We supply a group of public hospitals from central stores and are tendering for a low autonomous mobile cart to move pallets and racks between stores, goods lifts and wards. The framework covers about 400 carts a year at a middle price: sound industrial quality without luxury.

1. Carry 600 kg, either a 1200 × 800 mm pallet or one of our top modules. The load's centre may lie 600 mm above the deck and 100 mm from its middle.
2. Our modules bolt to four M12 points on an 850 × 584 mm rectangle and draw 48 V and 24 V from the cart.
3. Stay within 1500 mm long, 1050 mm wide and 360 mm high, over everything that sticks out. Weigh no more than 280 kg, because the goods lifts take 1000 kg.
4. Travel at 2 m/s and, driving forwards with full load, stop from that speed within 2 m.
5. Keep driving, loaded or empty, over 10 mm dips, 5 mm lips and 20 mm gaps.
6. Meet ISO 3691-4. Protect people on all sides and notice obstacles ahead that lie above or below the safety field. Anyone on either long side must be able to stop the cart, and its state must be visible from every side.
7. Work an eight-hour shift on one 48 V charge, driving for a quarter of the time. Charge unattended from our floor contacts, two poles 64 mm between centres, and also from a plug.
8. Protect electrical parts to IP52.
9. One person must be able to change the battery within ten minutes. The computer and the motor and safety controllers must also come out with the top module in place.
10. Bearings, seals, castors and operator buttons must be trade sizes that we can tender for separately.

# The design

**Keeping weight on the driven wheels**

I start with stopping, because it asks more of the wheels than cruising. Allowing 240 kg for the cart, the loaded mass is 840 kg. A ramp of 1.5 m/s² stops it from 2 m/s in 1.33 m, and 0.2 s of reaction adds 0.4 m. The force is 840 × 1.5 = 1260 N, all of it through the driven wheels.

Two driven wheels near the middle let the cart turn on the spot, with castors at the corners. In a rigid frame a 10 mm dip would leave a driven wheel hanging. Sprung wheels would follow the floor, but at a friction of 0.5 they need 1260 / 0.5 = 2520 N of wheel load. The empty cart weighs only 2350 N, so the springs would lift it. I need wheel load that rises with payload.

So each side gets a rocking bogie that joins a driven wheel to a front castor. The frame stands on the two bogie pivots, 250 mm ahead of the drive axle, and on two rear castors. Frame and payload weigh 7.65 kN. With the castors trailing, the pivots take 563/813 of that, or 5.3 kN, and the driven wheels take 46% of the pivot load. With the bogies' own weight, about 2.9 kN presses on the driven wheels, and the stop needs a friction of 0.43, or about 0.5 with the load 100 mm behind the middle. Five steel plates on each bogie's tail add load when the cart is empty.

A 10 mm dip over the 461 mm between driven wheel and castor tilts a bogie 1.2°. Rubber buffers touch at about 2°, and steel ribs stop it at 3°.

The pivot position also decides tipping. If the brakes close at 2 m/s², payload and frame pitch forward with 600 × 2 × 0.822 + 180 × 2 × 0.1 = 1.02 kNm. With the load 100 mm ahead of the middle, gravity holds the rear down with 600 × 9.81 × 0.15 + 180 × 9.81 × 0.25 = 1.32 kNm. The rear castors stay on the floor.

**Drive and bogie**

The wheels are 200 mm in diameter, so 1260 N is 63 Nm each. A bought 3.2 Nm servo with a 16:1 planetary gearbox gives 48 Nm continuously and 120 Nm at peak, and 2 m/s needs about 3060 rpm. A single 5:1 stage would ask 12.6 Nm of the motor in each stop, four times its rating. Rolling at an assumed 1.5% takes 124 N in all, or 6 Nm a wheel. A 5 mm lip under both front castors takes about 1.45 kN, or 72 Nm a wheel. Each motor has a spring-applied brake.

Motor, gearbox and wheel lie in line. The wheel shaft runs in its own double-row 3208 bearing, so wheel load stays off the gears. The key sees 9.6 kN at peak torque over 42 × 3 mm, which is 76 MPa. The shaft is 42CrMo4, the wheel core is ductile iron, sand-cast and turned, and the tread is a bonded polyurethane sleeve.

With the payload forward and to one side during a stop, one pivot carries about 4.5 kN and its driven wheel some 2.0 kN of that. The bogie arm is laser-cut 12.7 mm S355. At the pivot hole it sees 2.0 kN × 250 mm / 12.5 cm³ = 40 MPa, ignoring the welded tube. The gearbox seat is bored after welding.

The pivot is a hardened sleeve clamped by one M16 bolt between two open saddles. The bogie therefore comes in from below, and the frame needs no line boring.

**One weldment for frame and electrical boxes**

A tube frame would carry the load, but it would need separate sealed boxes inside it. I use upright plates instead, laser-cut with tabs and slots so that they locate each other for welding. Two inner girders of 6.35 mm S235 run nearly the full length. Floors and cross walls of 4.76 mm turn the space between them into two sealed compartments, with an open bay for motors and battery. Over the gearbox notch a girder is still 144 mm deep. Loaded at mid-deck it sees about 660 Nm / 22 cm³ = 30 MPa, ignoring the outer webs.

The 9.53 mm aluminium deck lies on steel rails. The four M12 points are steel posts welded into those rails and standing flush in the deck, so the module's bolts pull on steel and not on the aluminium. Sponge tape 3 mm thick, in 2 mm grooves under the deck, seals the compartments.

Friction alone may not keep a pallet on the deck. At 2 m/s² it would have to reach 0.2, which a wet plastic pallet may lack. So eight stops, sawn from 25 mm square aluminium bar, stand round the pallet's corners, 8 mm off its edges and clear of the forks. The two at an end hold 600 × 2 = 1200 N. A pallet that slides the full 16 mm and is caught within an assumed 3 mm knocks with 2 × 1200 × 19 / 3 = 15 kN. That is 3.8 kN on each of their four M8 screws, which shear at about 17 kN. For a module the stops unscrew; their holes lie outside the sealed compartments.

The computer and motor controllers stand on a front tray, the safety controller and boards on a rear one. Both slide out through the ends. The harness runs under the deck through slit grommets, with a free loop to each motor for the bogie's rocking.

The 48 V, 34 Ah pack lies across the cart and leaves through the left side. Copper pads under the front floor sit in an acetal insulator at the 64 mm pitch, and a charging socket is at the rear.

**Seeing through the waist**

One scanner cannot see past the body. Two 275° scanners at opposite corners can, if each looks along two sides. The body therefore has a slot all round, from 173 to 213 mm above the floor, or from 176 mm over the camera housing. The scanner axes stand 11 mm outside the frame walls, and the latches in the slot stay at least 3 mm inside those axes. Two depth cameras look ahead, and eight small sensors look down from the deck edge.

The slot also shapes the skin. Hatches are folded 1.9 mm aluminium, since 400 carts do not repay tools for large panels. Corners combine a rounded wall with lips and screw seats and come in handed pairs, 800 of each hand a year, so they are moulded in PC-ABS. Straight deck edges are sawn PVC profile.

**Assembly and service**

The frame is welded, tapped and coated first. Then come buffers and grommets, the bogies from below, the electrics, corner covers and hatches. The deck goes on last and carries no leads; the floor sensors are plugged in from below afterwards. The pallet stops are then screwed on from above.

To change the battery, a person opens two quarter-turn latches, tilts out the left hatch, unplugs its light strip and lifts it off, unlocks and turns the disconnect lever, pulls the plug and removes two screws. The pack weighs 11 kg.

**Against the tender**

- Payload and load position: met by calculation, 600 kg with the rear castors down. The pallet fits the deck, which is 822 mm wide at its narrowest. Eight removable stops hold it there by calculation; the knock of a sliding pallet is to be tested.
- Module interface: met, four M12 points at 850 × 584 mm and sockets for 48 V and 24 V under two deck lids.
- Size: met, 1350 × 926 × 347 mm against 1500 × 1050 × 360 mm, the width taken over the stop buttons and the height over the pallet stops. The deck itself lies at 322 mm.
- Mass: met, 244 kg against 280 kg; with its load the cart brings 844 kg into a lift for 1000 kg.
- Speed: not shown yet. On the level, 2 m/s takes about an eighth of the motors' rated torque, but also 3060 rpm, and 1000 W at 3.2 Nm means a rated speed of 2980 rpm. The maker must confirm the speed at the pack's lowest voltage, or supply a faster winding.
- Stopping: 1.73 m by calculation, to be tested on the real floors.
- Dips, lips and gaps: to be tested. Travel and torque suffice, and the lowest hard part is 28 mm up, but the lip needs a friction of 0.5 to 0.6, depending on where the load lies. Where grip is only the 0.5 assumed above, the computer backs the cart off half a metre and takes the lip at 0.5 m/s. That brings 840 × 0.5² / 2 = 105 J, and lifting the front castors 5 mm takes about 15 J.
- ISO 3691-4, all-round protection and obstacle detection: to be tested.
- Stops and signals: met, with two stop buttons a side, eight lamps and four light strips.
- Eight hours: missed once the pack ages; a new one is to be tested. The pack gives 1630 Wh / 8 = 204 W. Electronics take about 105 W and driving a quarter of the time about 83 W, so little is spare. Aged to 80%, it gives 163 W against 188 W. Should rolling take 2% instead of 1.5%, driving needs 111 W, so before release the pack must grow to (105 + 111) × 8 / (48 × 0.8) = 45 Ah plus the modules' draw, which costs weight and room. The hospitals have yet to name that draw. At the present density 45 Ah alone makes the pack 201 × 45 / 34 = 266 mm wide, which reaches the gearbox notch in the girders, or 99 mm high, 24 mm more where 7.5 mm are free under the harness bars. The girders' windows, the main fuse and the harness have to be laid out anew for it. The model still has the 34 Ah pack.
- Charging: met in layout, with pads at 64 mm and a socket. The pads lie 28 mm above the floor; the hospitals have still to be asked whether their contacts reach that high.
- IP52: to be tested. Motors, battery, switch and main fuse in the open bays are sealed units, but the lamp boards in the corner covers have no housing and need a protective lacquer on both faces, which is not in the model yet. The stop buttons, scanners, cameras, floor sensors, antennas, light strips, brake release switch and charging socket are listed without a protection class and must be ordered to IP52 or better.
- Battery change: to be timed.
- Removing computer and controllers: met, with the module in place, as the 336 mm wide trays pass through 340 mm openings at the ends.
- Trade sizes: met for bearings (3208), seals (50 × 68 × 8 mm), castors (100 mm) and 22 mm buttons.
- Price: not costed. Parts and hours must be priced for 400 carts a year before the bid.

Some weak spots stay open. Braking in reverse takes load off the driven wheels, so the safety controller holds reverse speed to 0.5 m/s until tested. Even at half the ramp, 0.75 m/s², the cart then stops in 0.5² / 1.5 + 0.5 × 0.2 = 0.27 m. Changing a motor means raising the cart and taking its bogie out. Fuse blocks and contactors stand behind the front tray and are reached at arm's length once it is out, or with the deck off. The camera housing must come off before that tray. The moulded corners are thicker than their walls and may show slight sinks; if the first ones do, their outer edges must be rounded.

design.py (build123d, millimetres) builds the pieces and their assembly, and ends with product, the parts list, where each made piece names the folder of its shop programs. Its other words: joins: how the copies of a body hold; stops: copies that meet at the end of a range; couples: gears, screws, belts and cables; rolls: how it runs on the floor; cables: drawn only; order: each copy with the way it comes from, and how far; show: about six seconds of the product at work; along: threaded on before the wire is fixed; bends: pressed aside as the other moves; carries: the load of its use; yearly: how many are made in a year; spec: the ratings, loads, sizes and flows of such a product; drives: what moves each axis; tools: tool points with their payload; unit: two parts of one bought reducer or screw. Part 1 of 4:

FILE: design.py
"""Autonomous pallet carrier for 600 kg: welded frame, two rocker bogies with geared servo drives, four casters."""
import math

from build123d import *

# x is forward, y left; the origin lies on the floor between the drive wheels.

# Stock sheet and plate
SKIN_T, SHEET_T, RIB_T, WEB_T, RAIL_T, DECK_T, ARM_T = 1.9, 3.04, 4.76, 6.35, 7.94, 9.53, 12.7
SKIN_R, SHEET_R, RIB_R = 2, 4, 6  # inside bend radii
EDGE_BREAK = 0.4  # on cut edges that a hand meets; drawn on the deck only
CLEAR = {3: 3.4, 4: 4.5, 5: 5.5, 6: 6.6, 8: 9, 16: 17}  # ISO 273 clearance holes

# Outside
HALF_L, HALF_W, HEIGHT, CORNER_R = 652, 437, 322, 60
STEP, SEAM_X, SEAM_Y, GAP = 26, 390, 226, 0.6  # the corners stand STEP proud of the hatches
FACE_X, FACE_Y = HALF_L - STEP, HALF_W - STEP
SKIRT_Z, SLOT_LOW, SLOT_HIGH, BAND_Z = 39, 173, 213, 285
COVER_TOP = BAND_Z - GAP
HATCH_LOW, HATCH_HIGH, HATCH_DEPTH, HATCH_LIP = 37, 282, 47, 14
BOTTOM_LIP, PEG_OUT, PEG_W, PEG_H, PEG_PLAY, HATCH_TILT = 26, 28, 6, 9, 0.4, 20  # a hatch stands on two pegs
OVERHANG, BUMPER_R, BUMPER_TOP, TRIM_TOP, TRIM_R, TONGUE = 23, 80, 316, 318.5, 8, 18
WALL, THIN_WALL, DRAFT, SHUT_OFF = 3, 2, 0.6, 3  # mouldings; edges beside which cavity and core meet lean by SHUT_OFF
ROOT_R, LIP_IN = WALL / 2, 2  # inside corners; a cover's lip ends LIP_IN behind the hatch's face at the rim
LAMP_X, LAMP_Y, LAMP_Z, LAMP_W, LAMP_H, LAMP_R = 514, 280, 249, 31, 62, 6
LAMP_BOARD, LAMP_BOARD_DEPTH, LAMP_SCREWS = (24, 58), 9, [(0, 23), (0, -23)]
STOP_X, STOP_Z, CUP_W, CUP_LOW, CUP_R, CUP_DEPTH, CUP_WALL = 445, 250, 42, 228, 12, 8, 2
PANEL_HOLE = 22.3  # IEC 60947-5-1 mounting hole
LATCH_X, LATCH_Y, LATCH_Z, LATCH_ROOM = 366, 202, 193, 15
LATCH_FLATS, CAM_REACH, CAM_PLAY, CAM_HALF, RAMP_W, RAMP_H = 14, 21, 0.7, 10, 6, 2
SIDE_STRIP, END_STRIP, STRIP_DEPTH, STRIP_LEAD = 690, 360, 13, 20
BUTTONS_Y, BUTTONS_Z = (-40, 0, 40), 248  # power, stop and resume, in the rear hatch
POCKET_HALF, POCKET_LOW, POCKET_HIGH, POCKET_X, POCKET_WALL = 170, 71.5, 176, 630, 2.4
SCOOP_HALF, SCOOP_BACK_HALF, SCOOP_LOW, SCOOP_X, SCOOP_LEAN, WEDGE_BLEND = 153, 122, 84, 600, 10, 6.5
CAMERA_AT, CAMERA_YAW, CAMERA_PITCH, CAMERA_PROUD = (610.5, 29.5, 129.5), 30, 20, 2
CAMERA_L, CAMERA_W, CAMERA_SCREWS = 90, 25, [(0, 22.5), (0, -22.5)]
SCANNER_X, SCANNER_Y, SCANNER_W, HOOD_LOW, SCANNER_LOW, SCANNER_HIGH = 590, 375, 112, 164, 218, 299

# Deck
DECK_Z = HEIGHT - DECK_T
DECK_SCREWS = [(-540, 250), (-150, 250), (150, 250), (540, 250), (-470, 335), (0, 335), (470, 335)]
MOUNT_X, MOUNT_Y, MOUNT_D, MOUNT_THREAD, MOUNT_DRILL = 425, 292, 24, 24, 30
TAPE_W, TAPE_T, TAPE_Y, TAPE_R, GROOVE_W, GROOVE_DEPTH, POST_SEAL_D = 8, 3, 227, 12, 12.7, 2, 36  # sponge seals under the deck
LID_X, LID_Y, LID_L, LID_W, LID_RIM, LID_LAND, GASKET_T = 290, 292, 164, 124, 11, 17, 1.4
LID_SCREWS = [(x * (LID_L / 2 - 8), y * (LID_W / 2 - 6)) for x in (1, 0, -1) for y in (1, -1)]
GASKET_L, GASKET_W, GASKET_R = LID_L - 2 * LID_RIM, LID_W - 2 * LID_RIM, 18
BUMPER_SCREWS = [(445, HALF_W - 10), (627, 412), (HALF_L - 10, 281)]
SIDE_TRIM_SCREWS, END_TRIM_SCREWS, TRIM_SCREW_IN = (-330, -110, 110, 330), (-170, 0, 170), 10
PALLET_L, PALLET_W, PALLET_PLAY = 1200, 800, 8
PALLET_STOP_X, PALLET_STOP_Y = 510, 345  # beside the pallet's corner blocks, clear of the forks
PALLET_STOP_L, PALLET_STOP_T, PALLET_STOP_SEAT, PALLET_STOP_SCREWS = 90, 25, 16, [(30, 0), (-30, 0)]

# Frame
WALL_X, WALL_Y = FACE_X - HATCH_DEPTH, FACE_Y - HATCH_DEPTH
INSIDE_X, INSIDE_Y = WALL_X - WEB_T, WALL_Y - WEB_T
WEB_Y = 226
BAY_Y = WEB_Y - WEB_T
FLOOR_Z, FRAME_Z = 37, DECK_Z - RAIL_T
FLOOR_TOP = FLOOR_Z + RIB_T
TAB, TAB_L, SHORT_TAB, TAB_PLAY = 5, 24, 14, 0.2  # tabs locate the plates in slots, which the weld fills
FLOOR_TABS_X, WALL_TABS_Z, RAIL_TAB_X, OUTRIGGER_TABS_Z, SHELF_TABS_X, SKIRT_TAB_X, REST_TAB_Z = (110, 480), (100, 240), 50, (200, 283), (10, 80), 412, 157
WALL_END_X, WALL_END_Y, POST_X, POST_Y, POST_LOW = 500, 286, 508, 293, 170
POST_MID = ((POST_X + INSIDE_X) / 2, (POST_Y + INSIDE_Y) / 2)
POST_HOLE_Z, POST_WAY, SCANNER_PLUGS = 258, (40, 20), (-9, 9)
POST_SCREWS = [(x, y) for x in (28, -28) for y in (16, -16)]
SCANNER_OUT = math.dist(POST_MID, (SCANNER_X, SCANNER_Y))
SCANNER_SCREWS = [(-20, 28), (24, 28)]  # up from the post's cable hole, out from the post
SCANNER_PLAY = 0.3  # between a scanner and each cheek of its bracket, until the screws draw the cheeks in
CHEEK_OUT = SCANNER_W / 2 + SCANNER_PLAY + SHEET_T
BULKHEADS_X, MOTOR_GAP, WINDOW_X, WINDOW_Z = (152, -342), 62, 335, 262
SILL_Z, PORTAL_Y, PORTAL_Z, MOUTH_Y, MOUTH_Z = 75, 195, 281, 170, 254  # openings of the end wall and of the compartment behind it
PANEL_X, PANEL_Y, PANEL_LAP, SEAL_W, SEAL_T, WELD_NUT_H = 552, 193, 12, 10, 6, 4
MOUTH_X = PANEL_X - WELD_NUT_H - RIB_T / 2
CABLE_SLOTS, SLOT_SIZE, TRUNK_Z = (-140, 0, 140), (118, 44), 274
LANES = [TRUNK_Z - 12, TRUNK_Z, TRUNK_Z + 12]
GROMMET_D, WALL_GROMMET_D, SMALL_GROMMET_D = 36, 16, 12
BATTERY_WAYS, SOCKET_WAY, CORNER_WAY, HATCH_WAY = [(x, 284) for x in (-72, -156, -180)], (LID_X, 224), (495, 266), (205, 236)
SKIRT_BAR_Z, LUG_Z, REST_X, REST_Y = 147, 224, 360, 215
FLOAT_HOLE = 7.5  # lets a corner cover be set to its seams
LOWER_BOSSES = [(440, 420), (634, 325), (612, 248)]
BRACKET_SCREWS, LUG_Y, LUG_OUT = [(34, 19), (-34, 19)], 250, 23
UPPER_BOSSES = [*((STOP_X + x, WALL_Y + y) for x, y in BRACKET_SCREWS), (WALL_X + LUG_OUT, LUG_Y)]
SENSOR_X, SENSOR_Y, SENSOR_Z, SENSOR_OUT, SENSOR_SCREWS = 477, 294, 302, 11, [(11, 0), (-11, 0)]
SENSOR_WAY_Z, LAMP_WAY_X, BOX_WAY_Y = 284, 477, 243
TIE_BARS_X, TIE_BAR_Z, RISER_X, UNDER_LANES, GAP_X = (-240, 40), 254.5, 70, 212, 566
BOX_X, BOX_Z, BOX_L, BOX_H, BOX_DEPTH, BOX_SCREWS = CORNER_WAY[0], 200, 64, 30, 26, [(0, 21), (0, -21)]
CAMERA_FOOT_W, CAMERA_FOOT_SCREWS = 64, [(30, 58), (-30, 58)]
POCKET_SCREWS = [(y, z) for y in (203, -203) for z in (90, 150)]
PANEL_SCREWS = [(y, z) for y in (186, -186) for z in (85, 250)]
PANEL_Z, BRAKE_SWITCH_Y, INLET_Y = 145, 30, -40
BELLY_SCREWS = [(78, 190), (78, -190)]
SOCKET_Z, SOCKET_PITCH = 270, 30

# Running gear
WHEEL_D, WHEEL_W, WHEEL_Y, CORE_D = 200, 50, 335, 146
AXLE_Z = WHEEL_D / 2
CASTER_D, CASTER_W, CASTER_Y, FRONT_X, REAR_X, TRAIL = 100, 44, 333, 499, -525, 38
CASTER_H, CASTER_PLATE_T = 128, 5
CASTER_BOLTS = [(x, y) for x in (40, -40) for y in (30, -30)]  # 80 x 60 caster plate
SHELF_Z = CASTER_H + ARM_T

# Bogies
PIVOT_X, PIN_D, BUSH_D, TUBE_D, BOSS_D, BOSS_H, BUSH_FLANGE, END_PLAY, ROCK = 250, 30, 34, 50, 42, 10, 2, 0.3, 3
BUSH_ROOT, BUSH_PRESS = 2, 0.06  # wrapped bush to ISO 3547-1: the radius under its flange, and what it closes by in the tube
TUBE_Y = WEB_Y + BOSS_H + END_PLAY + BUSH_FLANGE
TUBE_L = INSIDE_Y - WEB_Y - 2 * (TUBE_Y - WEB_Y)
SADDLE_DEPTH, SADDLE_FLARE, NUT_BOSS_L = 5, 10, 14
PIN_Y = WEB_Y + BOSS_H - SADDLE_DEPTH
PIN_L = INSIDE_Y + WEB_Y - 2 * PIN_Y
ARM_Y, RIB_Y, ARM_TOP, TAIL_X, NOSE_X = 272, 322, 166, -215, 445
OUTRIGGER_X, BUFFER_D, BUFFER_H, BAR_L = SEAM_X + 4, 25, 20, 48
STOP_ARM = OUTRIGGER_X - PIVOT_X
OUTRIGGERS_X = (OUTRIGGER_X, PIVOT_X - STOP_ARM, -OUTRIGGER_X)
OUTRIGGER_Z = AXLE_Z + (ARM_TOP - AXLE_Z) / math.cos(math.radians(ROCK)) + (STOP_ARM + WEB_T / 2) * math.tan(math.radians(ROCK))
BUFFERS_X = [PIVOT_X + s * (STOP_ARM + (WEB_T + BAR_L) / 2) for s in (1, -1)]
BAR_Z = ARM_TOP + BUFFER_H + 6.3  # the arm meets rubber at 2 degrees, and an outrigger at 3
WEIGHTS, WEIGHT_BOLTS = 5, [(-185, 98), (-100, 98)]
# Stations along the drive axle, measured from the middle of the robot
ENCODER_Y, BRAKE_Y, MOTOR_Y, GEARBOX_Y = 8, 32, 70, 172
SEAT_Y = ARM_Y + ARM_T
BEARING_Y, BEARING_W, BEARING_BORE, BEARING_D = SEAT_Y + 5.8, 30.2, 40, 80  # 3208, ISO 15
COVER_Y, COVER_T, COVER_D, SEAL_BORE, SEAL_D = BEARING_Y + BEARING_W + 2, 8, 98, 50, 68  # seal to DIN 3760
SHAFT_Y, FLANGE_Y, HUB_Y, HUB_T, HOUSING_FLANGE = 279, 333, 344, 10, 10
OUTPUT_D, OUTPUT_L, KEY_W, KEY_L, KEY_Y, KEYWAY, RATIO = 25, 56, 8, 50, 306, 15.8, 16  # key to DIN 6885, 76 MPa at the peak torque
MOTOR_KEY_W, MOTOR_KEY_Z, HUB_SCREW = 6, 19, (0, 19.5, 19)
SPIGOT_D, WHEEL_PILOT, RELIEF_D, RELIEF_W = 80, 40, 37.6, 3.15

# Battery and electrics
BATTERY_L, BATTERY_W, BATTERY_H, BATTERY_X, BATTERY_Z = 487, 201, 75, -228, 172
RETAINER_Z, RETAINER_POST = BATTERY_Z + 22, 20
RETAINER_SCREWS, BATTERY_PEGS, BATTERY_PADS = ([(x, 0), (-x, 0)] for x in (118, 35, 75))
BATTERY_PLUG = (62, 54)
FUSE_X, FUSE_Z, FUSE_SCREWS, FUSE_STUDS = BATTERY_WAYS[0][0], 212, [(0, 45), (0, -45)], [(0, -18), (0, 18)]
SWITCH_X, SWITCH_Z, SWITCH_SCREWS, LOCK_R, LEVER_OUT = -20, 230, [(24, 24), (-24, -24)], 48, 3
TRAY_X, TRAY_L, TRAY_W, TRAY_POST = 447, 190, 336, 35
RUNNER_Y, RUNNER_TABS_X, POST_THREAD, POST_DRILL = 130, (385, 505), 12, 16
TRAY_Z = FLOOR_TOP + TRAY_POST + RIB_T
TRAY_SCREWS = [(84, 156), (84, -156)]
PAD_X, PAD_Y, PAD_L, PAD_W, PAD_SCREWS, PAD_SINK = 345, 32, 130, 30, (-45, 45), 3
BLOCK_L, BLOCK_W, BLOCK_T = 150, 140, 7
PAD_BUSH_D, PAD_BUSH_L, PAD_BUSH_HOLE, PAD_PLAY, LUG_REACH = 12, 10, 12.5, 0.2, 10
BLOCK_SCREWS = [(x, y) for x in (60, -60) for y in (59, -59)]
BRUSH_X, BRUSH_SCREWS = 430, [(0, 60), (0, -60)]
BOARD_T, SPACER = 1.6, 8
BOARDS = {"Power board": ((-410, 21), (100, 146)), "Light board": ((-503, 21), (76, 146))}  # middle, size
# Plugs on the boards: x, y from the board's middle
PLUGS = {"Power board": {"supply": (-32, -52), "lights": (-36, -22), "button": (-38, -6), "remote": (-38, 6), "shutdown": (-38, 18), "release A": (-37, 42),
                         "release B": (-36, 56), "safety": (36, -57), "computer": (36, -42), "router": (36, -27), "module": (36, -12), "right drive": (36, 3),
                         "left drive": (36, 18), "right brake": (36, 37), "left brake": (36, 55)},
         "Light board": {"supply": (26, 0), "bus": (26, -18), 0: (15, 58), 1: (-15, -58), 2: (15, -58), 3: (-15, 58)}}
# Boxed units: places, length, width, height, and the screws in the foot
UNITS = {"Computer": ([(TRAY_X, 0, TRAY_Z)], 190, 120, 60, [(x, y) for x in (88, -88) for y in (50, -50)]),
         "Motor controller": ([(442, 114, TRAY_Z), (442, -114, TRAY_Z)], 160, 104, 34, [(x, y) for x in (73, -73) for y in (40, -40)]),
         "Safety controller": ([(-425, -112, TRAY_Z)], 120, 108, 92, [(53, 0), (-53, 0)]),
         "Router": ([(-425, 132, TRAY_Z)], 110, 64, 26, [(48, 0), (-48, 0)]),
         "Converter": ([(295, -168, FLOOR_TOP)], 82, 64, 36, [(34, 0), (-34, 0)]),
         "Fuse block": ([(285, -98, FLOOR_TOP)], 100, 58, 24, [(43, 0), (-43, 0)]),
         "Drive fuse block": ([(285, 98, FLOOR_TOP)], 100, 58, 24, [(43, 0), (-43, 0)]),
         "Brake chopper": ([(285, 168, FLOOR_TOP)], 110, 70, 40, [(48, 0), (-48, 0)]),
         "Speaker": ([(105, -128, FLOOR_TOP)], 70, 100, 36, [(0, 43), (0, -43)]),
         "Contactor": ([(195, y, FLOOR_TOP) for y in (156, 66, -66, -156)], 54, 82, 58, [(0, 34), (0, -34)]),
         "Minus bar": ([(252, 0, FLOOR_TOP)], 160, 20, 18, [(73, 0), (-73, 0)])}
MINUS_STUDS = range(-56, 57, 16)
FOOT_T, TERMINAL = 4, 10

SIDES = (1, -1)
CORNERS = ((1, 1), (-1, -1), (1, -1), (-1, 1))  # the first two carry the scanners
UP, DOWN = (0, 0, 1), (0, 0, -1)
CUT = Mode.SUBTRACT
ON_BASE = (Align.CENTER, Align.CENTER, Align.MIN)


def ring(d, count, start=0):
    """Points on a bolt circle."""
    return [(d / 2 * math.cos(a), d / 2 * math.sin(a)) for a in (math.radians(start + 360 * k / count) for k in range(count))]


HOUSING_BOLTS, GEARBOX_BOLTS, MOTOR_BOLTS = ring(114, 4, 45), ring(100, 4), ring(90, 4, 45)
COVER_BOLTS, WHEEL_BOLTS = ring(89, 4), ring(62, 6)


# ---------------------------------------------------------------- drawing aids

def outline(*corners):
    """A face through corners (x, y) or (x, y, radius)."""
    points, runs, edges = [Vector(c[0], c[1]) for c in corners], [], []
    for k, corner in enumerate(corners):
        p = points[k]
        if len(corner) == 2:
            runs.append((p, p))
            continue
        a, b = (points[k - 1] - p).normalized(), (points[(k + 1) % len(points)] - p).normalized()
        half = math.acos(a.dot(b)) / 2
        reach = corner[2] / math.tan(half)
        runs.append((p + a * reach, p + (a + b).normalized() * corner[2] * (1 / math.sin(half) - 1), p + b * reach))
    for run, after in zip(runs, runs[1:] + runs[:1]):
        if len(run) == 3:
            edges.append(Edge.make_three_point_arc(*run))
        if (after[0] - run[-1]).length > 1e-6:
            edges.append(Edge.make_line(run[-1], after[0]))
    face = Face(Wire(edges))
    return face if face.normal_at().Z > 0 else outline(*corners[::-1])


def folded(path, t, r):
    """The section of a sheet that lies to the left of path, bent with the inside radius r."""
    points = [Vector(*p) for p in path]
    ways = [(b - a).normalized() for a, b in zip(points, points[1:])]
    near, far = [], []
    for p, a, b in zip(points, ways[:1] + ways, ways + ways[-1:]):
        q, turn = p + Vector(-a.Y - b.Y, a.X + b.X) * (t / (1 + a.dot(b))), a.cross(b).Z
        radii = [(), ()] if abs(turn) < 1e-9 else [(r + t,), (r,)] if turn > 0 else [(r,), (r + t,)]
        near.append((p.X, p.Y, *radii[0]))
        far.append((q.X, q.Y, *radii[1]))
    return outline(*near, *far[::-1])


def both_sides(*corners):
    """Corners, and their mirror images about x = 0."""
    return [*corners, *((-c[0], *c[1:]) for c in corners[::-1])]


def around(x, y, points):
    return [(x + a, y + b) for a, b in points]


def holes(d, points):
    """Round holes in the open sketch."""
    with Locations(*points):
        Circle(d / 2, mode=CUT)


def windows(length, width, r, points):
    """Round-cornered windows in the open sketch."""
    with Locations(*points):
        RectangleRounded(length, width, r, mode=CUT)


def tabs(length, width, points):
    """Locating tabs in the open sketch, each centred on an edge."""
    with Locations(*points):
        Rectangle(length, width)


def slots(length, width, points):
    """Slots for tabs in the open sketch; a thin plate lies on the floor of a slot that is high enough to cut."""
    high = max(width, RIB_T)
    with Locations(*around(0, (high - width) / 2, points)):
        Rectangle(length + TAB_PLAY, high + TAB_PLAY, mode=CUT)


def rod(d, z0, z1, points=((0, 0),), mode=Mode.ADD):
    """Upright cylinders in the open part."""
    with Locations(*[(x, y, z0) for x, y in points]):
        Cylinder(d / 2, z1 - z0, align=ON_BASE, mode=mode)


def block(length, width, z0, z1, points=((0, 0),), mode=Mode.ADD):
    """Upright boxes in the open part."""
    with Locations(*[(x, y, z0) for x, y in points]):
        Box(length, width, z1 - z0, align=ON_BASE, mode=mode)


def countersinks(d, places):
    """Through holes for ISO 10642 screws in the open part."""
    with Locations(*places):
        CounterSinkHole(CLEAR[d] / 2, 1.12 * d, counter_sink_angle=90)


def turned(*corners):
    """Revolves corners (radius, z) about z in the open part."""
    revolve(Plane.XZ * outline(*corners), Axis.Z)


def facing(point, way):
    """A place whose z points along way, with y up."""
    across = Vector(UP).cross(Vector(way))
    return Plane(point, across if across.length > 1e-9 else (1, 0, 0), way).location


def creases(part):
    """The edges at which two faces meet at an angle."""
    normals = {}
    for face in part.faces():
        for edge in face.edges():
            normals.setdefault(edge, []).append(face.normal_at(edge @ 0.5))
    return [edge for edge, pair in normals.items() if pair[0].get_angle(pair[-1]) > 10]


def unit_screws(*names):
    return [(x + a, y + b, z) for name in names for x, y, z in UNITS[name][0] for a, b in UNITS[name][4]]


def board_holes(name):
    length, width = BOARDS[name][1]
    return [(x * (length / 2 - 5), y * (width / 2 - 5)) for x, y in CORNERS]


# ---------------------------------------------------------------- welded frame

def make_inner_web():
    """Main girder, notched for the gearbox and pierced for the battery"""
    with BuildPart() as web:
        with BuildSketch():
            add(outline(*both_sides((MOTOR_GAP, 160, 30), (MOTOR_GAP, FLOOR_Z), (INSIDE_X, FLOOR_Z), (INSIDE_X, FRAME_Z))))
            tabs(2 * TAB, TAB_L, both_sides(*((INSIDE_X, z) for z in WALL_TABS_Z)))
            tabs(TAB_L, 2 * TAB, both_sides((RAIL_TAB_X, FRAME_Z)))
            slots(TAB_L, RIB_T, both_sides(*((x, FLOOR_Z + RIB_T / 2) for x in FLOOR_TABS_X)))
            slots(RIB_T, TAB_L, [(x, z) for x in (*BULKHEADS_X, MOUTH_X, -MOUTH_X) for z in WALL_TABS_Z])
            slots(WEB_T, TAB_L, [(x, z) for x in OUTRIGGERS_X for z in OUTRIGGER_TABS_Z])
            slots(TAB_L, ARM_T, [(REAR_X + x, CASTER_H + ARM_T / 2) for x in SHELF_TABS_X])
            slots(TAB_L, RAIL_T, [(x, BAR_Z + RAIL_T / 2) for x in BUFFERS_X])
            slots(SHORT_TAB, SHEET_T, around(0, SHEET_T / 2, [(LID_X, SOCKET_Z), *((x, TIE_BAR_Z) for x in TIE_BARS_X)]))
            windows(BATTERY_W + 2 * SHEET_T + 2.8, BATTERY_H + SHEET_T + 2, 3, [(BATTERY_X, BATTERY_Z + (BATTERY_H - SHEET_T + 2) / 2)])
            holes(9.2, around(BATTERY_X, RETAINER_Z, RETAINER_SCREWS))
            holes(BOSS_D + 0.2, [(PIVOT_X, AXLE_Z)])
            holes(GROMMET_D, [*both_sides((STOP_X, STOP_Z), CORNER_WAY), SOCKET_WAY])
            holes(SMALL_GROMMET_D, BATTERY_WAYS)
            holes(4, both_sides(*around(BOX_X, BOX_Z, BOX_SCREWS)) + around(FUSE_X, FUSE_Z, FUSE_SCREWS))
            holes(14, [(SWITCH_X, SWITCH_Z)])
            holes(5, around(SWITCH_X, SWITCH_Z, SWITCH_SCREWS))
            holes(5.8, around(SWITCH_X, SWITCH_Z, [(LOCK_R, 0), (0, -LOCK_R)]))
        extrude(amount=WEB_T)
    return web.part


def make_outer_web():
    """Side girder with the hanger for the bogie pin; its ends are the waist wall beside the hatch."""
    def jamb(side, foot):
        low, high, end = LATCH_Z - LATCH_ROOM, LATCH_Z + LATCH_ROOM, LATCH_X + LATCH_ROOM
        corners = [(WINDOW_X, WINDOW_Z, 10), (WINDOW_X, high), (end, high, 12), (end, low, 12), (WINDOW_X, low), (WINDOW_X, SHELF_Z, 5),
                   (foot, SHELF_Z), (foot, 166, 5), (WALL_END_X, 166), (WALL_END_X, FRAME_Z)]
        return [(side * c[0], *c[1:]) for c in corners]

    with BuildPart() as web:
        with BuildSketch():
            hanger = [(PIVOT_X - 55, WINDOW_Z, 20), (PIVOT_X - 38, 60, 30), (PIVOT_X + 38, 60, 30), (PIVOT_X + 55, WINDOW_Z, 20)]
            add(outline(*hanger, *jamb(1, 430), *jamb(-1, 470)[::-1]))
            holes(BOSS_D + 0.2, [(PIVOT_X, AXLE_Z)])
            slots(WEB_T, TAB_L, [(x, OUTRIGGER_TABS_Z[1]) for x in OUTRIGGERS_X])
            slots(SHORT_TAB, SHEET_T, around(0, SHEET_T / 2, [(LID_X, SOCKET_Z), *both_sides((STOP_X, LUG_Z))]))
            slots(SHORT_TAB, WEB_T, both_sides((SKIRT_TAB_X, SKIRT_BAR_Z + WEB_T / 2)))
            slots(RIB_T, SHORT_TAB, both_sides((REST_X, REST_TAB_Z)))
            holes(SMALL_GROMMET_D, [(s * x, z) for s in SIDES for x, z in ((STOP_X, STOP_Z), (LAMP_WAY_X, LAMP_Z), (SENSOR_X, SENSOR_WAY_Z))])
        extrude(amount=WEB_T)
    return web.part


def make_end_wall():
    low, high, end = LATCH_Z - LATCH_ROOM, LATCH_Z + LATCH_ROOM, LATCH_Y + LATCH_ROOM
    with BuildPart() as wall:
        with BuildSketch():
            add(outline(*both_sides((WEB_Y + 6, FLOOR_Z + 2), (WEB_Y + 6, CASTER_H), (WEB_Y, CASTER_H), (WEB_Y, SHELF_Z), (WALL_END_Y, SHELF_Z),
                                    (WALL_END_Y, FRAME_Z), (BAY_Y, FRAME_Z), (BAY_Y, DECK_Z))))
            add(outline(*both_sides((PORTAL_Y, SILL_Z, 6), (PORTAL_Y, low), (end, low, 12), (end, high, 12), (PORTAL_Y, high), (PORTAL_Y, PORTAL_Z, 6))), mode=CUT)
            slots(WEB_T, TAB_L, both_sides(*((WEB_Y - WEB_T / 2, z) for z in WALL_TABS_Z)))
            slots(SHORT_TAB, SHEET_T, both_sides((LUG_Y, LUG_Z + SHEET_T / 2)))
            slots(RIB_T, SHORT_TAB, both_sides((REST_Y, REST_TAB_Z)))
            holes(5, POCKET_SCREWS)
            holes(CLEAR[5], CAMERA_FOOT_SCREWS)
            holes(SMALL_GROMMET_D, both_sides((BOX_WAY_Y, LAMP_Z), (BOX_WAY_Y, SENSOR_WAY_Z)))
        extrude(amount=WEB_T)
    return wall.part


def partition():
    """The blank of a wall across the tub, in the open sketch."""
    add(outline(*both_sides((BAY_Y - 3, FLOOR_TOP), (BAY_Y, FLOOR_TOP + 3), (BAY_Y, DECK_Z))))
    tabs(2 * TAB, TAB_L, both_sides(*((BAY_Y, z) for z in WALL_TABS_Z)))


def make_bulkhead():
    """Shuts a compartment off from the open bay of motors and battery; welded tight all round"""
    with BuildPart() as wall:
        with BuildSketch():
            partition()
            windows(*SLOT_SIZE, 12, [(y, TRUNK_Z) for y in CABLE_SLOTS])
        extrude(amount=RIB_T)
    return wall.part


def mouth_line(out=0):
    """Corners of a compartment's opening, or of a line so far outside it."""
    return both_sides((MOUTH_Y + out, SILL_Z - out, 3 + out), (MOUTH_Y + out, MOUTH_Z + out, 3 + out))


def make_compartment_wall():
    """The tray slides out through it; its weld nuts are the panel's stops"""
    with BuildPart() as wall:
        with BuildSketch():
            partition()
            add(outline(*mouth_line()), mode=CUT)
            holes(7, PANEL_SCREWS)
            holes(WALL_GROMMET_D, both_sides(HATCH_WAY))
        extrude(amount=RIB_T)
    return wall.part


def make_weld_nut():
    with BuildPart() as nut:
        add(hex_nut(5, 10, WELD_NUT_H))
        turned((2.5, -0.6), (3.45, -0.6), (3.45, 0), (2.5, 0))
    return nut.part


def make_tray_runner():
    """A tray slides in on two of these, and ends under their hooks"""
    end, slide = TRAY_X - TRAY_L / 2 - 0.5, TRAY_Z - RIB_T
    with BuildPart() as runner:
        with BuildSketch():
            add(outline((end - 5, FLOOR_TOP), (end + TRAY_L - 4, FLOOR_TOP), (end + TRAY_L - 4, slide, 4), (end, slide), (end, TRAY_Z + 0.3), (end + 4, TRAY_Z + 0.3),
                        (end + 9, TRAY_Z + 2), (end + 9, TRAY_Z + 6, 1), (end - 5, TRAY_Z + 6, 3)))
            tabs(TAB_L, 2 * (RIB_T - 1), [(x, FLOOR_TOP) for x in RUNNER_TABS_X])
        extrude(amount=RIB_T / 2, both=True)
    return runner.part


def floor(end):
    with BuildPart() as plate:
        with BuildSketch():
            add(outline((MOTOR_GAP, -BAY_Y), (INSIDE_X, -BAY_Y), (INSIDE_X, BAY_Y), (MOTOR_GAP, BAY_Y)))
            tabs(TAB_L, 2 * TAB, [(x, s * BAY_Y) for x in FLOOR_TABS_X for s in SIDES])
            slots(TAB_L, RIB_T, [(x, s * RUNNER_Y) for x in RUNNER_TABS_X for s in SIDES])
            holes(4, BELLY_SCREWS + [(end * x, end * y) for x, y, z in unit_screws(*UNITS) if z == FLOOR_TOP and x * end > 0])
            holes(9.2, around(TRAY_X, 0, TRAY_SCREWS))
            if end > 0:
                holes(4, around(BRUSH_X, 0, BRUSH_SCREWS) + around(PAD_X, 0, BLOCK_SCREWS))
                holes(32, [(PAD_X + x, s * PAD_Y) for x in PAD_SCREWS for s in SIDES])
                holes(6.5, around(*UNITS["Speaker"][0][0][:2], [(0, 0), *ring(24, 6), *ring(48, 12)]))
        extrude(amount=RIB_T)
    return plate.part


def make_front_floor():
    return floor(1)


def make_rear_floor():
    return floor(-1)


def make_belly_plate():
    """Shuts the floor under the motors"""
    with BuildPart() as plate:
        with BuildSketch():
            RectangleRounded(180, 2 * BAY_Y - 10, 8)
            holes(CLEAR[4], both_sides(*BELLY_SCREWS))
        extrude(amount=SKIN_T)
    return plate.part


def make_top_rail():
    """Closes a side bay and carries the deck"""
    with BuildPart() as rail:
        with BuildSketch():
            add(outline(*both_sides((WALL_X, BAY_Y), (WALL_X, POST_Y - WEB_T), (POST_X - WEB_T, WALL_Y))))
            windows(LID_L - 2 * LID_LAND, LID_W - 2 * LID_LAND, 12, both_sides((LID_X, LID_Y)))
            windows(180, 60, 20, [(0, 278)])
            slots(TAB_L, WEB_T, both_sides((RAIL_TAB_X, WEB_Y - WEB_T / 2)))
            holes(8, DECK_SCREWS)
            holes(MOUNT_D + 0.2, both_sides((MOUNT_X, MOUNT_Y)))
        extrude(amount=RAIL_T)
    return rail.part


def make_load_post(tapped=True):
    """Blind M12 mount for a top module or a lifting eye"""
    top, r = RAIL_T + DECK_T, MOUNT_D / 2
    with BuildPart() as post:
        turned((0, -20), (17, -20), (18, -19), (18, 0), (r, 0), (r, top - 1), (r - 1, top), (0, top))
        if tapped:
            rod(12, top - MOUNT_THREAD, top, mode=CUT)
            rod(10.2, top - MOUNT_DRILL, top, mode=CUT)
    return post.part


def make_outrigger():
    """Rib that spaces inner and outer web; over a bogie, its lower edge is the solid stop"""
    with BuildPart() as rib:
        with BuildSketch():
            add(outline((WEB_Y, OUTRIGGER_Z), (INSIDE_Y, OUTRIGGER_Z, 8), (INSIDE_Y, FRAME_Z), (WEB_Y, FRAME_Z)))
            tabs(2 * TAB, TAB_L, [*((WEB_Y, z) for z in OUTRIGGER_TABS_Z), (INSIDE_Y, OUTRIGGER_TABS_Z[1])])
            windows(84, 64, 16, [((WEB_Y + INSIDE_Y) / 2, 248)])
        extrude(amount=WEB_T / 2, both=True)
    return rib.part


def make_corner_post():
    half, leg = math.hypot(INSIDE_X - POST_X, INSIDE_Y - POST_Y) / 2, 15
    with BuildPart() as post:
        with BuildSketch(Plane.XZ.offset(POST_HOLE_Z - FRAME_Z)):
            add(folded([(half + leg, -leg), (half, 0), (-half, 0), (-half - leg, -leg)], RIB_T, RIB_R))
        extrude(amount=FRAME_Z - POST_LOW)
        rod(4, -RIB_T, 0, POST_SCREWS, CUT)
        with BuildSketch():
            SlotOverall(*POST_WAY)
        extrude(amount=-RIB_T, mode=CUT)
    return post.part


def make_rear_shelf():
    """Carries a rear caster"""
    with BuildPart() as shelf:
        with BuildSketch():
            add(outline((-WALL_X - REAR_X, WEB_Y - CASTER_Y), (110, WEB_Y - CASTER_Y), (110, 45, 8), (-WALL_X - REAR_X, 45, 8)))
            tabs(TAB_L, 2 * TAB, [(x, WEB_Y - CASTER_Y) for x in SHELF_TABS_X])
            holes(8, CASTER_BOLTS)
        extrude(amount=ARM_T / 2, both=True)
    return shelf.part


def make_stop_bar():
    """Carries a buffer, in the corner between web and outrigger"""
    with BuildPart() as bar:
        with BuildSketch():
            add(outline(*both_sides((BAR_L / 2, 0), (BAR_L / 2, 72, 4))))
            tabs(TAB_L, 2 * TAB, [(0, 0)])
            holes(8, [(0, ARM_Y + ARM_T / 2 - WEB_Y)])
        extrude(amount=RAIL_T / 2, both=True)
    return bar.part


def make_socket_shelf():
    """Holds the top module's sockets under a lid"""
    with BuildPart() as shelf:
        with BuildSketch():
            Rectangle(60, INSIDE_Y - WEB_Y)
            tabs(SHORT_TAB, 2 * TAB, [(0, s * (INSIDE_Y - WEB_Y) / 2) for s in SIDES])
            holes(PANEL_HOLE, [(0, SOCKET_PITCH), (0, -SOCKET_PITCH)])
        extrude(amount=SHEET_T)
    return shelf.part


def make_tie_bar():
    """Carries the harness, which is tied through its slots"""
    with BuildPart() as bar:
        with BuildSketch():
            Rectangle(2 * BAY_Y, 24)
            tabs(2 * TAB, SHORT_TAB, both_sides((BAY_Y, 0)))
            windows(14, 5, 2, [(24 * k, 0) for k in range(-8, 9)])
        extrude(amount=SHEET_T)
    return bar.part


def bore(d, z0, z1, lead=0.5):
    """Corners of a through bore with a lead-in at each end, from z1 down to z0."""
    return [(d / 2 + lead, z1), (d / 2, z1 - lead), (d / 2, z0 + lead), (d / 2 + lead, z0)]


def saddle_line():
    """The seat of a pivot pin's end: half round above, and flared below, where the pin comes in."""
    r, flare = PIN_D / 2 + 0.05, math.radians(SADDLE_FLARE)
    mouth = r / math.cos(flare) + PIN_D * math.tan(flare)
    return outline((0, r / math.sin(flare), r), (-mouth, -PIN_D, 7), (mouth, -PIN_D, 7))


def pivot_boss(length, hole):
    """z = 0 lies on the web. The frame's weight stands on the pin in the saddle; one bolt draws both bosses onto the pin's ends."""
    rim, spigot = TUBE_D / 2, BOSS_D / 2
    with BuildPart() as boss:
        turned((rim - 1, -BOSS_H), (rim, 1 - BOSS_H), (rim, 0), (spigot, 0), (spigot, length - 0.5), (spigot - 0.5, length), (hole / 2, length), (hole / 2, -BOSS_H))
        extrude(Pos(0, 0, -BOSS_H) * saddle_line(), SADDLE_DEPTH, mode=CUT)
    return boss.part


def make_pin_boss():
    """In the outer web, whose hanger springs the 1 mm by which a welded frame may differ from the pin"""
    return pivot_boss(WEB_T, CLEAR[16])


def make_nut_boss():
    """In the inner web, tapped M16"""
    return pivot_boss(NUT_BOSS_L, 16)


def weld_post(height, tapped=True):
    """A stand-off with a spigot and a blind M5 hole"""
    with BuildPart() as post:
        turned((0, -4), (4, -4), (4.5, -3.5), (4.5, 0), (7, 0), (7, height - 1), (6, height), (0, height))
        if tapped:
            rod(5, height - POST_THREAD, height, mode=CUT)
            rod(4.2, height - POST_DRILL, height, mode=CUT)
    return post.part


def make_tray_post():
    return weld_post(TRAY_POST)


def make_retainer_post():
    return weld_post(RETAINER_POST)


def make_skirt_bar():
    """Backs a lower corner cover"""
    with BuildPart() as bar:
        with BuildSketch():
            add(outline((SEAM_X + 4, WALL_Y), (430, WALL_Y), (430, 384, 5), (WALL_X, 384, 10), (WALL_X, SEAM_Y + 6), (FACE_X - 10, SEAM_Y + 6),
                        (HALF_L - 6, SEAM_Y + STEP + 10), (HALF_L - 6, HALF_W - 6, CORNER_R - 6), (SEAM_X + STEP + 10, HALF_W - 6), (SEAM_X + 4, FACE_Y - 12)))
            tabs(SHORT_TAB, 2 * TAB, [(SKIRT_TAB_X, WALL_Y)])
            holes(FLOAT_HOLE, LOWER_BOSSES)
        extrude(amount=WEB_T / 2, both=True)
    return bar.part


def make_button_bracket():
    """Takes the blow on a stop button, and holds the upper corner cover, whose screws a ratchet reaches with the hatch off"""
    out = HALF_W - CUP_DEPTH - WALL_Y
    with BuildPart() as bracket:
        with BuildSketch():
            add(outline(*both_sides((44, 0), (44, 30, 6))))
            tabs(SHORT_TAB, 2 * TAB, [(0, 0)])
            holes(FLOAT_HOLE, BRACKET_SCREWS)
        extrude(amount=SHEET_T)
        with BuildSketch(Plane.YZ):
            add(folded([(0, 0), (out, 0), (out, 48)], SHEET_T, SHEET_R))
        extrude(amount=25, both=True)
        with Locations(facing((0, out, STOP_Z - LUG_Z), (0, 1, 0))):
            Hole(PANEL_HOLE / 2)
    return bracket.part


def make_cover_lug():
    with BuildPart() as lug:
        with BuildSketch():
            add(outline((0, -12), (LUG_OUT + 11, -12, 6), (LUG_OUT + 11, 12, 6), (0, 12)))
            tabs(2 * TAB, SHORT_TAB, [(0, 0)])
            holes(FLOAT_HOLE, [(LUG_OUT, 0)])
        extrude(amount=SHEET_T)
    return lug.part


def make_hatch_rest():
    """Backs a hatch's step, and holds its bottom lip on a peg; x is out from the wall"""
    top, skin, leg, sole, toe = SLOT_LOW - SKIN_T - 0.7, HATCH_DEPTH - SKIN_T - 1, HATCH_DEPTH - BOTTOM_LIP - 2, HATCH_LOW - 4, PEG_OUT + PEG_W
    peg = [(toe, HATCH_LOW + 3), (toe - 0.5, HATCH_LOW + PEG_H, 1), (PEG_OUT + 2, HATCH_LOW + PEG_H, 1), (PEG_OUT, HATCH_LOW)]
    with BuildPart() as rest:
        with BuildSketch():
            add(outline((0, top), (0, SHELF_Z + 2), (leg - 11, sole, 4), (toe, sole, 3), *peg, (leg, HATCH_LOW), (leg, 60, 10), (skin, 130, 10), (skin, top, 14)))
            tabs(2 * TAB, SHORT_TAB, [(0, REST_TAB_Z)])
        extrude(amount=RIB_T / 2, both=True)
    return rest.part


def make_battery_tray():
    half = BATTERY_W / 2 + 1 + SHEET_T
    with BuildPart() as tray:
        with BuildSketch(Plane.XZ):
            add(folded([(-half, 30), (-half, -SHEET_T), (half, -SHEET_T), (half, 30)], SHEET_T, SHEET_R))
        extrude(amount=BATTERY_L / 2 - 2, both=True)
    return tray.part


def battery_plate(top, slotted):
    """Lies across an end of the pack, on two posts, and takes its tapered pegs"""
    half = RETAINER_SCREWS[0][0] + 10
    with BuildPart() as plate:
        with BuildSketch():
            add(outline(*both_sides((half, -13, 5), (half, top, 5))))
            holes(CLEAR[5], RETAINER_SCREWS)
            holes(11, BATTERY_PEGS)
            if slotted:
                with Locations(*BATTERY_PEGS):
                    SlotOverall(16, 11, mode=CUT)
        extrude(amount=SHEET_T)
    return plate.part


def make_battery_retainer():
    return battery_plate(13, slotted=False)


def make_battery_stop():
    """Its slots are wider than the pack's play in the tray; it is high enough to meet the handle of a pack that comes the wrong way round."""
    return battery_plate(48, slotted=True)


def make_retainer_pad():
    with BuildPart() as pad:
        turned((0, -3), (5.05, -3), (6, 0), (0, 0))
    return pad.part


# ---------------------------------------------------------------- bogies and drives

BOGIE_NOSE = [(330, 62, 40), (NOSE_X, CASTER_H), (NOSE_X, SHELF_Z), (528, SHELF_Z), (528, 148), (NOSE_X, ARM_TOP)]


def make_bogie_arm():
    """Joins drive wheel and front caster, with a tail for the traction plates"""
    with BuildPart() as arm:
        with BuildSketch():
            add(outline(*BOGIE_NOSE, (-55, ARM_TOP, 30), (-90, 135, 30), (TAIL_X, 135, 10), (TAIL_X, 58, 10), (-90, 58, 30), (-55, 35, 30), (55, 35, 30), (110, 62, 40)))
            holes(SPIGOT_D, [(0, AXLE_Z)])
            holes(TUBE_D + 0.2, [(PIVOT_X, AXLE_Z)])
            holes(8, around(0, AXLE_Z, HOUSING_BOLTS))
            holes(6, around(0, AXLE_Z, GEARBOX_BOLTS))
            holes(8, WEIGHT_BOLTS)
        extrude(amount=ARM_T)
    return arm.part


def make_bogie_rib():
    with BuildPart() as rib:
        with BuildSketch():
            add(outline(*BOGIE_NOSE, (350, ARM_TOP), (PIVOT_X - 40, 140, 30), (PIVOT_X - 40, 62, 30)))
            holes(TUBE_D + 0.2, [(PIVOT_X, AXLE_Z)])
            windows(60, 40, 18, [(330, 116)])
        extrude(amount=ARM_T)
    return rib.part


def make_front_shelf():
    """Carries a front caster"""
    with BuildPart() as shelf:
        with BuildSketch():
            add(outline(*both_sides((FRONT_X - NOSE_X, ARM_Y - 10 - CASTER_Y, 8), (FRONT_X - NOSE_X, 44, 8))))
            holes(8, CASTER_BOLTS)
        extrude(amount=ARM_T / 2, both=True)
    return shelf.part


def make_pivot_tube(stock=0):
    """Bored after welding; its mouths clear the root of the bushes' flanges (ISO 3547-1)"""
    r = TUBE_D / 2
    with BuildPart() as tube:
        turned((r - 1, 0), (r, 1), (r, TUBE_L - 1), (r - 1, TUBE_L), *bore(BUSH_D - 2 * stock, 0, TUBE_L, BUSH_ROOT + 0.2 + stock))
    return tube.part


def make_pivot_bush():
    with BuildPart() as bush:
        rod(42, 0, BUSH_FLANGE)
        rod(BUSH_D + BUSH_PRESS, -24, 0)
        fillet(bush.edges().filter_by(GeomType.CIRCLE).group_by(Axis.Z)[1].sort_by(SortBy.RADIUS)[0], BUSH_ROOT)
        rod(PIN_D + BUSH_PRESS, -24, BUSH_FLANGE, mode=CUT)
    return bush.part


def make_pivot_pin(stock=0):
    """A sleeve on the pivot bolt; its length, not the frame's width, sets the bogie's end play"""
    r, lead = (PIN_D - 0.05) / 2, 1 + 2 * stock
    with BuildPart() as pin:
        turned((CLEAR[16] / 2, 0), (r - 0.5, 0), (r + stock, lead), (r + stock, PIN_L - lead), (r - 0.5, PIN_L), (CLEAR[16] / 2, PIN_L))
    return pin.part


def make_buffer():
    with BuildPart() as buffer:
        rod(BUFFER_D, 0, BUFFER_H)
        fillet(buffer.edges().sort_by(Axis.Z)[-1], 2)
        rod(8, -8, 0)
    return buffer.part


def make_traction_plate():
    """Loads the drive wheel; hollowed to clear the gearbox"""
    with BuildPart() as plate:
        with BuildSketch():
            add(outline((TAIL_X, 58, 10), (-54, 58), (-54, 135), (TAIL_X, 135, 10)))
            holes(124, [(0, AXLE_Z)])
            holes(CLEAR[8], WEIGHT_BOLTS)
        extrude(amount=WEB_T)
    return plate.part


def make_bearing_housing():
    pilot, barrel, seat, flange = (SPIGOT_D - 0.03) / 2, COVER_D / 2, BEARING_D / 2, 65
    end, floor_at = COVER_Y - SEAT_Y, BEARING_Y - SEAT_Y
    with BuildPart() as housing:
        turned((35, -5), (pilot - 0.8, -5), (pilot, -4.2), (pilot, 0), (flange - 0.5, 0), (flange, 0.5), (flange, HOUSING_FLANGE - 0.5), (flange - 0.5, HOUSING_FLANGE),
               (barrel, HOUSING_FLANGE), (barrel, end - 0.5), (barrel - 0.5, end), (seat + 0.6, end), (seat, end - 0.6), (seat, floor_at), (35, floor_at))
        rod(CLEAR[8], 0, HOUSING_FLANGE, HOUSING_BOLTS, CUT)
        rod(4, end - 10, end, COVER_BOLTS, CUT)
        rod(3.3, end - 13, end, COVER_BOLTS, CUT)
    return housing.part


def make_bearing_cover():
    """Locates the outer ring and holds the lip seal"""
    pilot, rim, seat = (BEARING_D - 0.06) / 2, COVER_D / 2, SEAL_D / 2
    with BuildPart() as cover:
        turned((32, -2), (pilot - 0.5, -2), (pilot, -1.5), (pilot, 0), (rim, 0), (rim, COVER_T - 0.5), (rim - 0.5, COVER_T), (seat + 0.5, COVER_T), (seat, COVER_T - 1), (seat, 0), (32, 0))
        rod(CLEAR[4], 0, COVER_T, COVER_BOLTS, CUT)
    return cover.part


def make_wheel_shaft():
    """Keyed on the gearbox; M40 x 1.5 for the locknut, k5 for the bearing"""
    thread, seat, land, pilot = BEARING_BORE / 2, (BEARING_BORE + 0.01) / 2, SEAL_BORE / 2, (WHEEL_PILOT - 0.05) / 2
    relief, shoulder, back, face = BEARING_Y - SHAFT_Y + 1, BEARING_Y + BEARING_W - SHAFT_Y, FLANGE_Y - SHAFT_Y, HUB_Y - SHAFT_Y
    end = face + HUB_T - 1
    with BuildPart() as shaft:
        turned((thread - 1, 0), (thread, 1), (thread, relief - RELIEF_W), (RELIEF_D / 2, relief - RELIEF_W), (RELIEF_D / 2, relief), (seat, relief), (seat, shoulder), (land - 0.6, shoulder), (land, shoulder + 1.5),
               (land, back), (38.5, back), (39, back + 0.5), (39, face - 0.5), (38.5, face), (pilot, face), (pilot, end - 1), (pilot - 1, end), *bore(OUTPUT_D, 0, end))
        rod(8, back, face, WHEEL_BOLTS, CUT)
        block(KEYWAY, KEY_W, 0, end, [(KEYWAY / 2, 0)], CUT)
    return shaft.part


def make_wheel_core():
    """Dished iron core; z = 0 is the face that bears on the shaft."""
    rim, inner, outer = CORE_D / 2, WHEEL_Y - WHEEL_W / 2 - HUB_Y, WHEEL_Y + WHEEL_W / 2 - HUB_Y - 2
    with BuildPart() as core:
        turned((rim - 9, 0, 4), (rim - 9, inner), (rim - 1, inner), (rim, inner + 1), (rim, outer - 1), (rim - 1, outer), (rim - 7, outer), (rim - 11, HUB_T), *bore(WHEEL_PILOT, 0, HUB_T, 0.8))
        rod(CLEAR[8], 0, HUB_T, WHEEL_BOLTS, CUT)
    return core.part


def make_tyre():
    seat = CORE_D / 2 + 0.05
    with BuildPart() as tyre:
        turned((seat, -WHEEL_W / 2), (WHEEL_D / 2, -WHEEL_W / 2, 3), (WHEEL_D / 2, WHEEL_W / 2, 3), (seat, WHEEL_W / 2))
    return tyre.part


def make_wheel_ring():
    """Spreads the wheel screws' load and covers the shaft's bore"""
    with BuildPart() as disc:
        with BuildSketch():
            Circle(45)
            holes(CLEAR[8], WHEEL_BOLTS)
        extrude(amount=RIB_T)
    return disc.part


def sleeve(inside, outside, height):
    with BuildPart() as part:
        rod(outside, 0, height)
        rod(inside, 0, height, mode=CUT)
    return part.part


def make_locknut():
    with BuildPart() as nut:
        add(sleeve(BEARING_BORE, 58, 9))
        with PolarLocations(29, 4):
            Box(5, 6, 9, align=ON_BASE, mode=CUT)
    return nut.part


def parallel_key(width, height, length, floor_at):
    with BuildPart() as key:
        with BuildSketch(Plane.YZ.offset(floor_at)):
            SlotOverall(length, width, rotation=90)
        extrude(amount=height)
    return key.part


def make_key():
    return parallel_key(KEY_W, 7, KEY_L, OUTPUT_D / 2 - 4)


def make_motor_key():
    return parallel_key(MOTOR_KEY_W, 6, 28, 6)


def make_gearbox_case():
    """z = 0 is the motor's flange: 80 square, spigot 70."""
    face = ARM_Y - GEARBOX_Y
    with BuildPart() as case:
        with BuildSketch():
            RectangleRounded(80, 80, 8)
        extrude(amount=30)
        rod(86, 30, face)
        rod(114, face - 8, face)
        rod(SPIGOT_D - 0.02, face, face + 5)
        rod(70, 0, 4, mode=CUT)
        rod(42, 4, 38, mode=CUT)
        rod(70, 38, face - 14, mode=CUT)
        rod(30, face - 14, face + 5, mode=CUT)
        rod(CLEAR[6], face - 8, face, GEARBOX_BOLTS, CUT)
        rod(5, 0, 14, MOTOR_BOLTS, CUT)
        with Locations(facing(HUB_SCREW, (0, 1, 0))):
            Cylinder(4, 25, align=ON_BASE, mode=CUT)  # way in for the hub's set screw
    return case.part

def make_gearbox_sun():
    with BuildPart() as sun:
        rod(41.9, 6, 38)
        rod(18, 38, 56)
        rod(19, 6, 36, mode=CUT)
        block(12.3, MOTOR_KEY_W, 6, 36, [(12.3 / 2, 0)], CUT)
        with Locations(facing(HUB_SCREW, (0, 1, 0))):
            Cylinder(3, 24, mode=CUT)
    return sun.part


def make_gearbox_carrier():
    face = ARM_Y - GEARBOX_Y
    with BuildPart() as carrier:
        rod(68, 39, face - 14.1)
        rod(29.95, face - 15, face + 6)
        rod(OUTPUT_D - 0.05, face + 6, face + 6 + OUTPUT_L)  # as much play as the two spigots have
        rod(19, 39, 57, mode=CUT)
        with Locations((0, 0, KEY_Y - GEARBOX_Y)):
            add(make_key(), mode=CUT)
    return carrier.part


def motor_section(z0, z1):
    """A length of the motor's fluted body in the open part."""
    extrude(Pos(0, 0, z0) * outline(*both_sides((25, -40), (25, -25, 4), (40, -25), (40, 25), (25, 25, 4), (25, 40))), z1 - z0)


def make_motor_stator():
    tail = MOTOR_Y - GEARBOX_Y
    with BuildPart() as stator:
        with BuildSketch():
            RectangleRounded(80, 80, 8)
            holes(CLEAR[5], MOTOR_BOLTS)
        extrude(amount=-8)
        motor_section(tail, -8)
        rod(69.97, 0, 3)
        block(30, 18, -74, -54, [(0, 48)])  # phase plug
        rod(45, tail + 12, -16, mode=CUT)
        rod(20, tail, 3, mode=CUT)
    return stator.part


def make_motor_rotor():
    with BuildPart() as rotor:
        rod(19, 3, 35)
        rod(19.95, BRAKE_Y - GEARBOX_Y + 2, 3)
        rod(44, MOTOR_Y - GEARBOX_Y + 12.1, -16.1)  # magnets
        rod(56, MOTOR_Y - GEARBOX_Y - 10, MOTOR_Y - GEARBOX_Y - 5)  # brake disc
        rod(8, ENCODER_Y - GEARBOX_Y + 8, BRAKE_Y - GEARBOX_Y + 2)
        rod(36, ENCODER_Y - GEARBOX_Y + 10, ENCODER_Y - GEARBOX_Y + 12)  # code disc
        with Locations((0, 0, MOTOR_KEY_Z)):
            add(make_motor_key(), mode=CUT)
    return rotor.part


def make_motor_brake():
    z0, z1 = BRAKE_Y - GEARBOX_Y, MOTOR_Y - GEARBOX_Y
    with BuildPart() as brake:
        motor_section(z0, z1)
        block(30, 18, z0 + 10, z0 + 26, [(0, 48)])
        rod(58, z1 - 10.2, z1 - 4.8, mode=CUT)
        rod(22, z0, z1, mode=CUT)
    return brake.part


def make_motor_encoder():
    z0, z1 = ENCODER_Y - GEARBOX_Y, BRAKE_Y - GEARBOX_Y
    with BuildPart() as cap:
        motor_section(z0, z1)
        block(30, 18, z0 + 3, z1 - 3, [(0, 48)])
        rod(44, z0 + 5, z1, mode=CUT)
    return cap.part


def make_caster_plate():
    """z = 0 is the floor, on the swivel axis."""
    with BuildPart() as plate:
        with BuildSketch(Plane.XY.offset(CASTER_H)):
            RectangleRounded(100, 85, 9)
            holes(CLEAR[8], CASTER_BOLTS)
        extrude(amount=-CASTER_PLATE_T)
        rod(72, 115, CASTER_H - CASTER_PLATE_T)  # swivel race
        rod(24, 107, 115)
        rod(36, 104, 107.9)
    return plate.part


def make_caster_fork():
    inside = CASTER_W / 2 + 2
    with BuildPart() as fork:
        rod(74, 108, 115)
        rod(24.1, 108, 115, mode=CUT)
        with BuildSketch(Plane.XZ.offset(inside), Plane.XZ.offset(-inside - 4)):
            add(outline((-24, 109), (-18, 86, 10), (TRAIL - 5, 39, 10), (TRAIL + 14, 39, 10), (24, 109)))
        extrude(amount=4)
        with Locations(Pos(TRAIL, 0, CASTER_D / 2) * Rot(90, 0, 0)):
            Cylinder(6, 2 * inside + 8)
            with Locations((0, 0, inside + 3.05), (0, 0, -inside - 3.05)):
                Cylinder(9, 10)
    return fork.part


def make_caster_wheel():
    r, w = CASTER_D / 2, CASTER_W / 2
    side = [(r, w, 3), (34, w), (32, w - 12), (19, w - 12), (17, w), (6.03, w)]
    with BuildPart() as wheel:
        turned(*side, *((c[0], -c[1], *c[2:]) for c in side[::-1]))
    return wheel.part


# ---------------------------------------------------------------- deck

def corner_line(inset=0, beyond=0):
    """The plan of a corner from the end seam to the side seam, inset from the skin and run on beyond the seams."""
    shift, crease = inset * math.sqrt(2), STEP + inset * math.tan(math.pi / 8)
    return [(FACE_X - beyond - shift, SEAM_Y - beyond), (HALF_L - inset, SEAM_Y + crease), (HALF_L - inset, HALF_W - inset, CORNER_R - inset),
            (SEAM_X + crease, HALF_W - inset), (SEAM_X - beyond, FACE_Y - beyond - shift)]


TRIM_HOLES = [*((a * x, b * y) for a, b in CORNERS for x, y in BUMPER_SCREWS),
              *((x, s * (FACE_Y - TRIM_SCREW_IN)) for s in SIDES for x in SIDE_TRIM_SCREWS),
              *((s * (FACE_X - TRIM_SCREW_IN), y) for s in SIDES for y in END_TRIM_SCREWS)]
DECK_HOLES = [(x, s * y) for s in SIDES for x, y in DECK_SCREWS]
LIDS = [(LID_X, LID_Y), (LID_X, -LID_Y)]
MOUNTS = [(a * MOUNT_X, b * MOUNT_Y) for a, b in CORNERS]
PALLET_STOPS = [*(Pos(a * PALLET_STOP_X, b * (PALLET_W / 2 + PALLET_PLAY + PALLET_STOP_T / 2), HEIGHT) for a, b in CORNERS),
                *(Pos(a * (PALLET_L / 2 + PALLET_PLAY + PALLET_STOP_T / 2), b * PALLET_STOP_Y, HEIGHT) * Rot(0, 0, 90) for a, b in CORNERS)]
PALLET_STOP_HOLES = [(p.X, p.Y) for at in PALLET_STOPS for x, y in PALLET_STOP_SCREWS for p in [(at * Pos(x, y, 0)).position]]
COMPARTMENTS = [((x + s * MOUTH_X) / 2, MOUTH_X - abs(x)) for x, s in zip(BULKHEADS_X, SIDES)]  # middle, length


def seal_loop(length, width, height):
    """A band round the top of a compartment"""
    with BuildPart() as loop:
        with BuildSketch():
            RectangleRounded(length + width, 2 * TAPE_Y + width, TAPE_R + width / 2)
            windows(length - width, 2 * TAPE_Y - width, TAPE_R - width / 2, [(0, 0)])
        extrude(amount=height)
    return loop.part


def deck_blank():
    half = both_sides(*corner_line())
    with BuildPart() as deck:
        with BuildSketch():
            add(outline(*half, *((-c[0], -c[1], *c[2:]) for c in half)))
            windows(LID_L - 2 * LID_LAND, LID_W - 2 * LID_LAND, 12, LIDS)
            holes(MOUNT_D + 1, MOUNTS)
            holes(CLEAR[8], DECK_HOLES)
            holes(5, TRIM_HOLES)
            holes(8, PALLET_STOP_HOLES)
            holes(3, [p for lid in LIDS for p in around(*lid, LID_SCREWS)])
        extrude(amount=DECK_T)
    return deck.part


def make_deck():
    with BuildPart() as deck:
        add(deck_blank())
        with BuildSketch(Plane.XY.offset(DECK_T)):
            with Locations(*LIDS):
                RectangleRounded(LID_L + 1, LID_W + 1, 10.5)
        extrude(amount=-SHEET_T, mode=CUT)
        with BuildSketch(Plane.XY.offset(DECK_T - SHEET_T)):
            with Locations(*LIDS):
                RectangleRounded(GASKET_L + 1, GASKET_W + 1, GASKET_R + 0.5)
        extrude(amount=-GASKET_T, mode=CUT)
        chamfer(deck.faces().sort_by(Axis.Z)[-1].edges(), EDGE_BREAK)
        chamfer(deck.faces().sort_by(Axis.Z)[0].outer_wire().edges(), ROOT_R)  # clears the bumpers' inside corner
        countersinks(8, [(x, y, DECK_T) for x, y in DECK_HOLES])
        rod(POST_SEAL_D + 2, 0, GROOVE_DEPTH, MOUNTS, CUT)
        for x, length in COMPARTMENTS:
            with Locations((x, 0)):
                add(seal_loop(length, GROOVE_W, GROOVE_DEPTH), mode=CUT)
    return deck.part


def make_deck_lid():
    with BuildPart() as lid:
        with BuildSketch():
            RectangleRounded(LID_L, LID_W, 10)
        extrude(amount=SHEET_T)
        countersinks(3, [(x, y, SHEET_T) for x, y in LID_SCREWS])
    return lid.part


def make_lid_gasket():
    """2 mm of self-adhesive foam inside the lid's screws; squeezed 30% when the lid lies on its rim"""
    with BuildPart() as gasket:
        with BuildSketch():
            RectangleRounded(GASKET_L, GASKET_W, GASKET_R)
            windows(LID_L - 2 * LID_LAND, LID_W - 2 * LID_LAND, 12, [(0, 0)])
        extrude(amount=2)
    return gasket.part
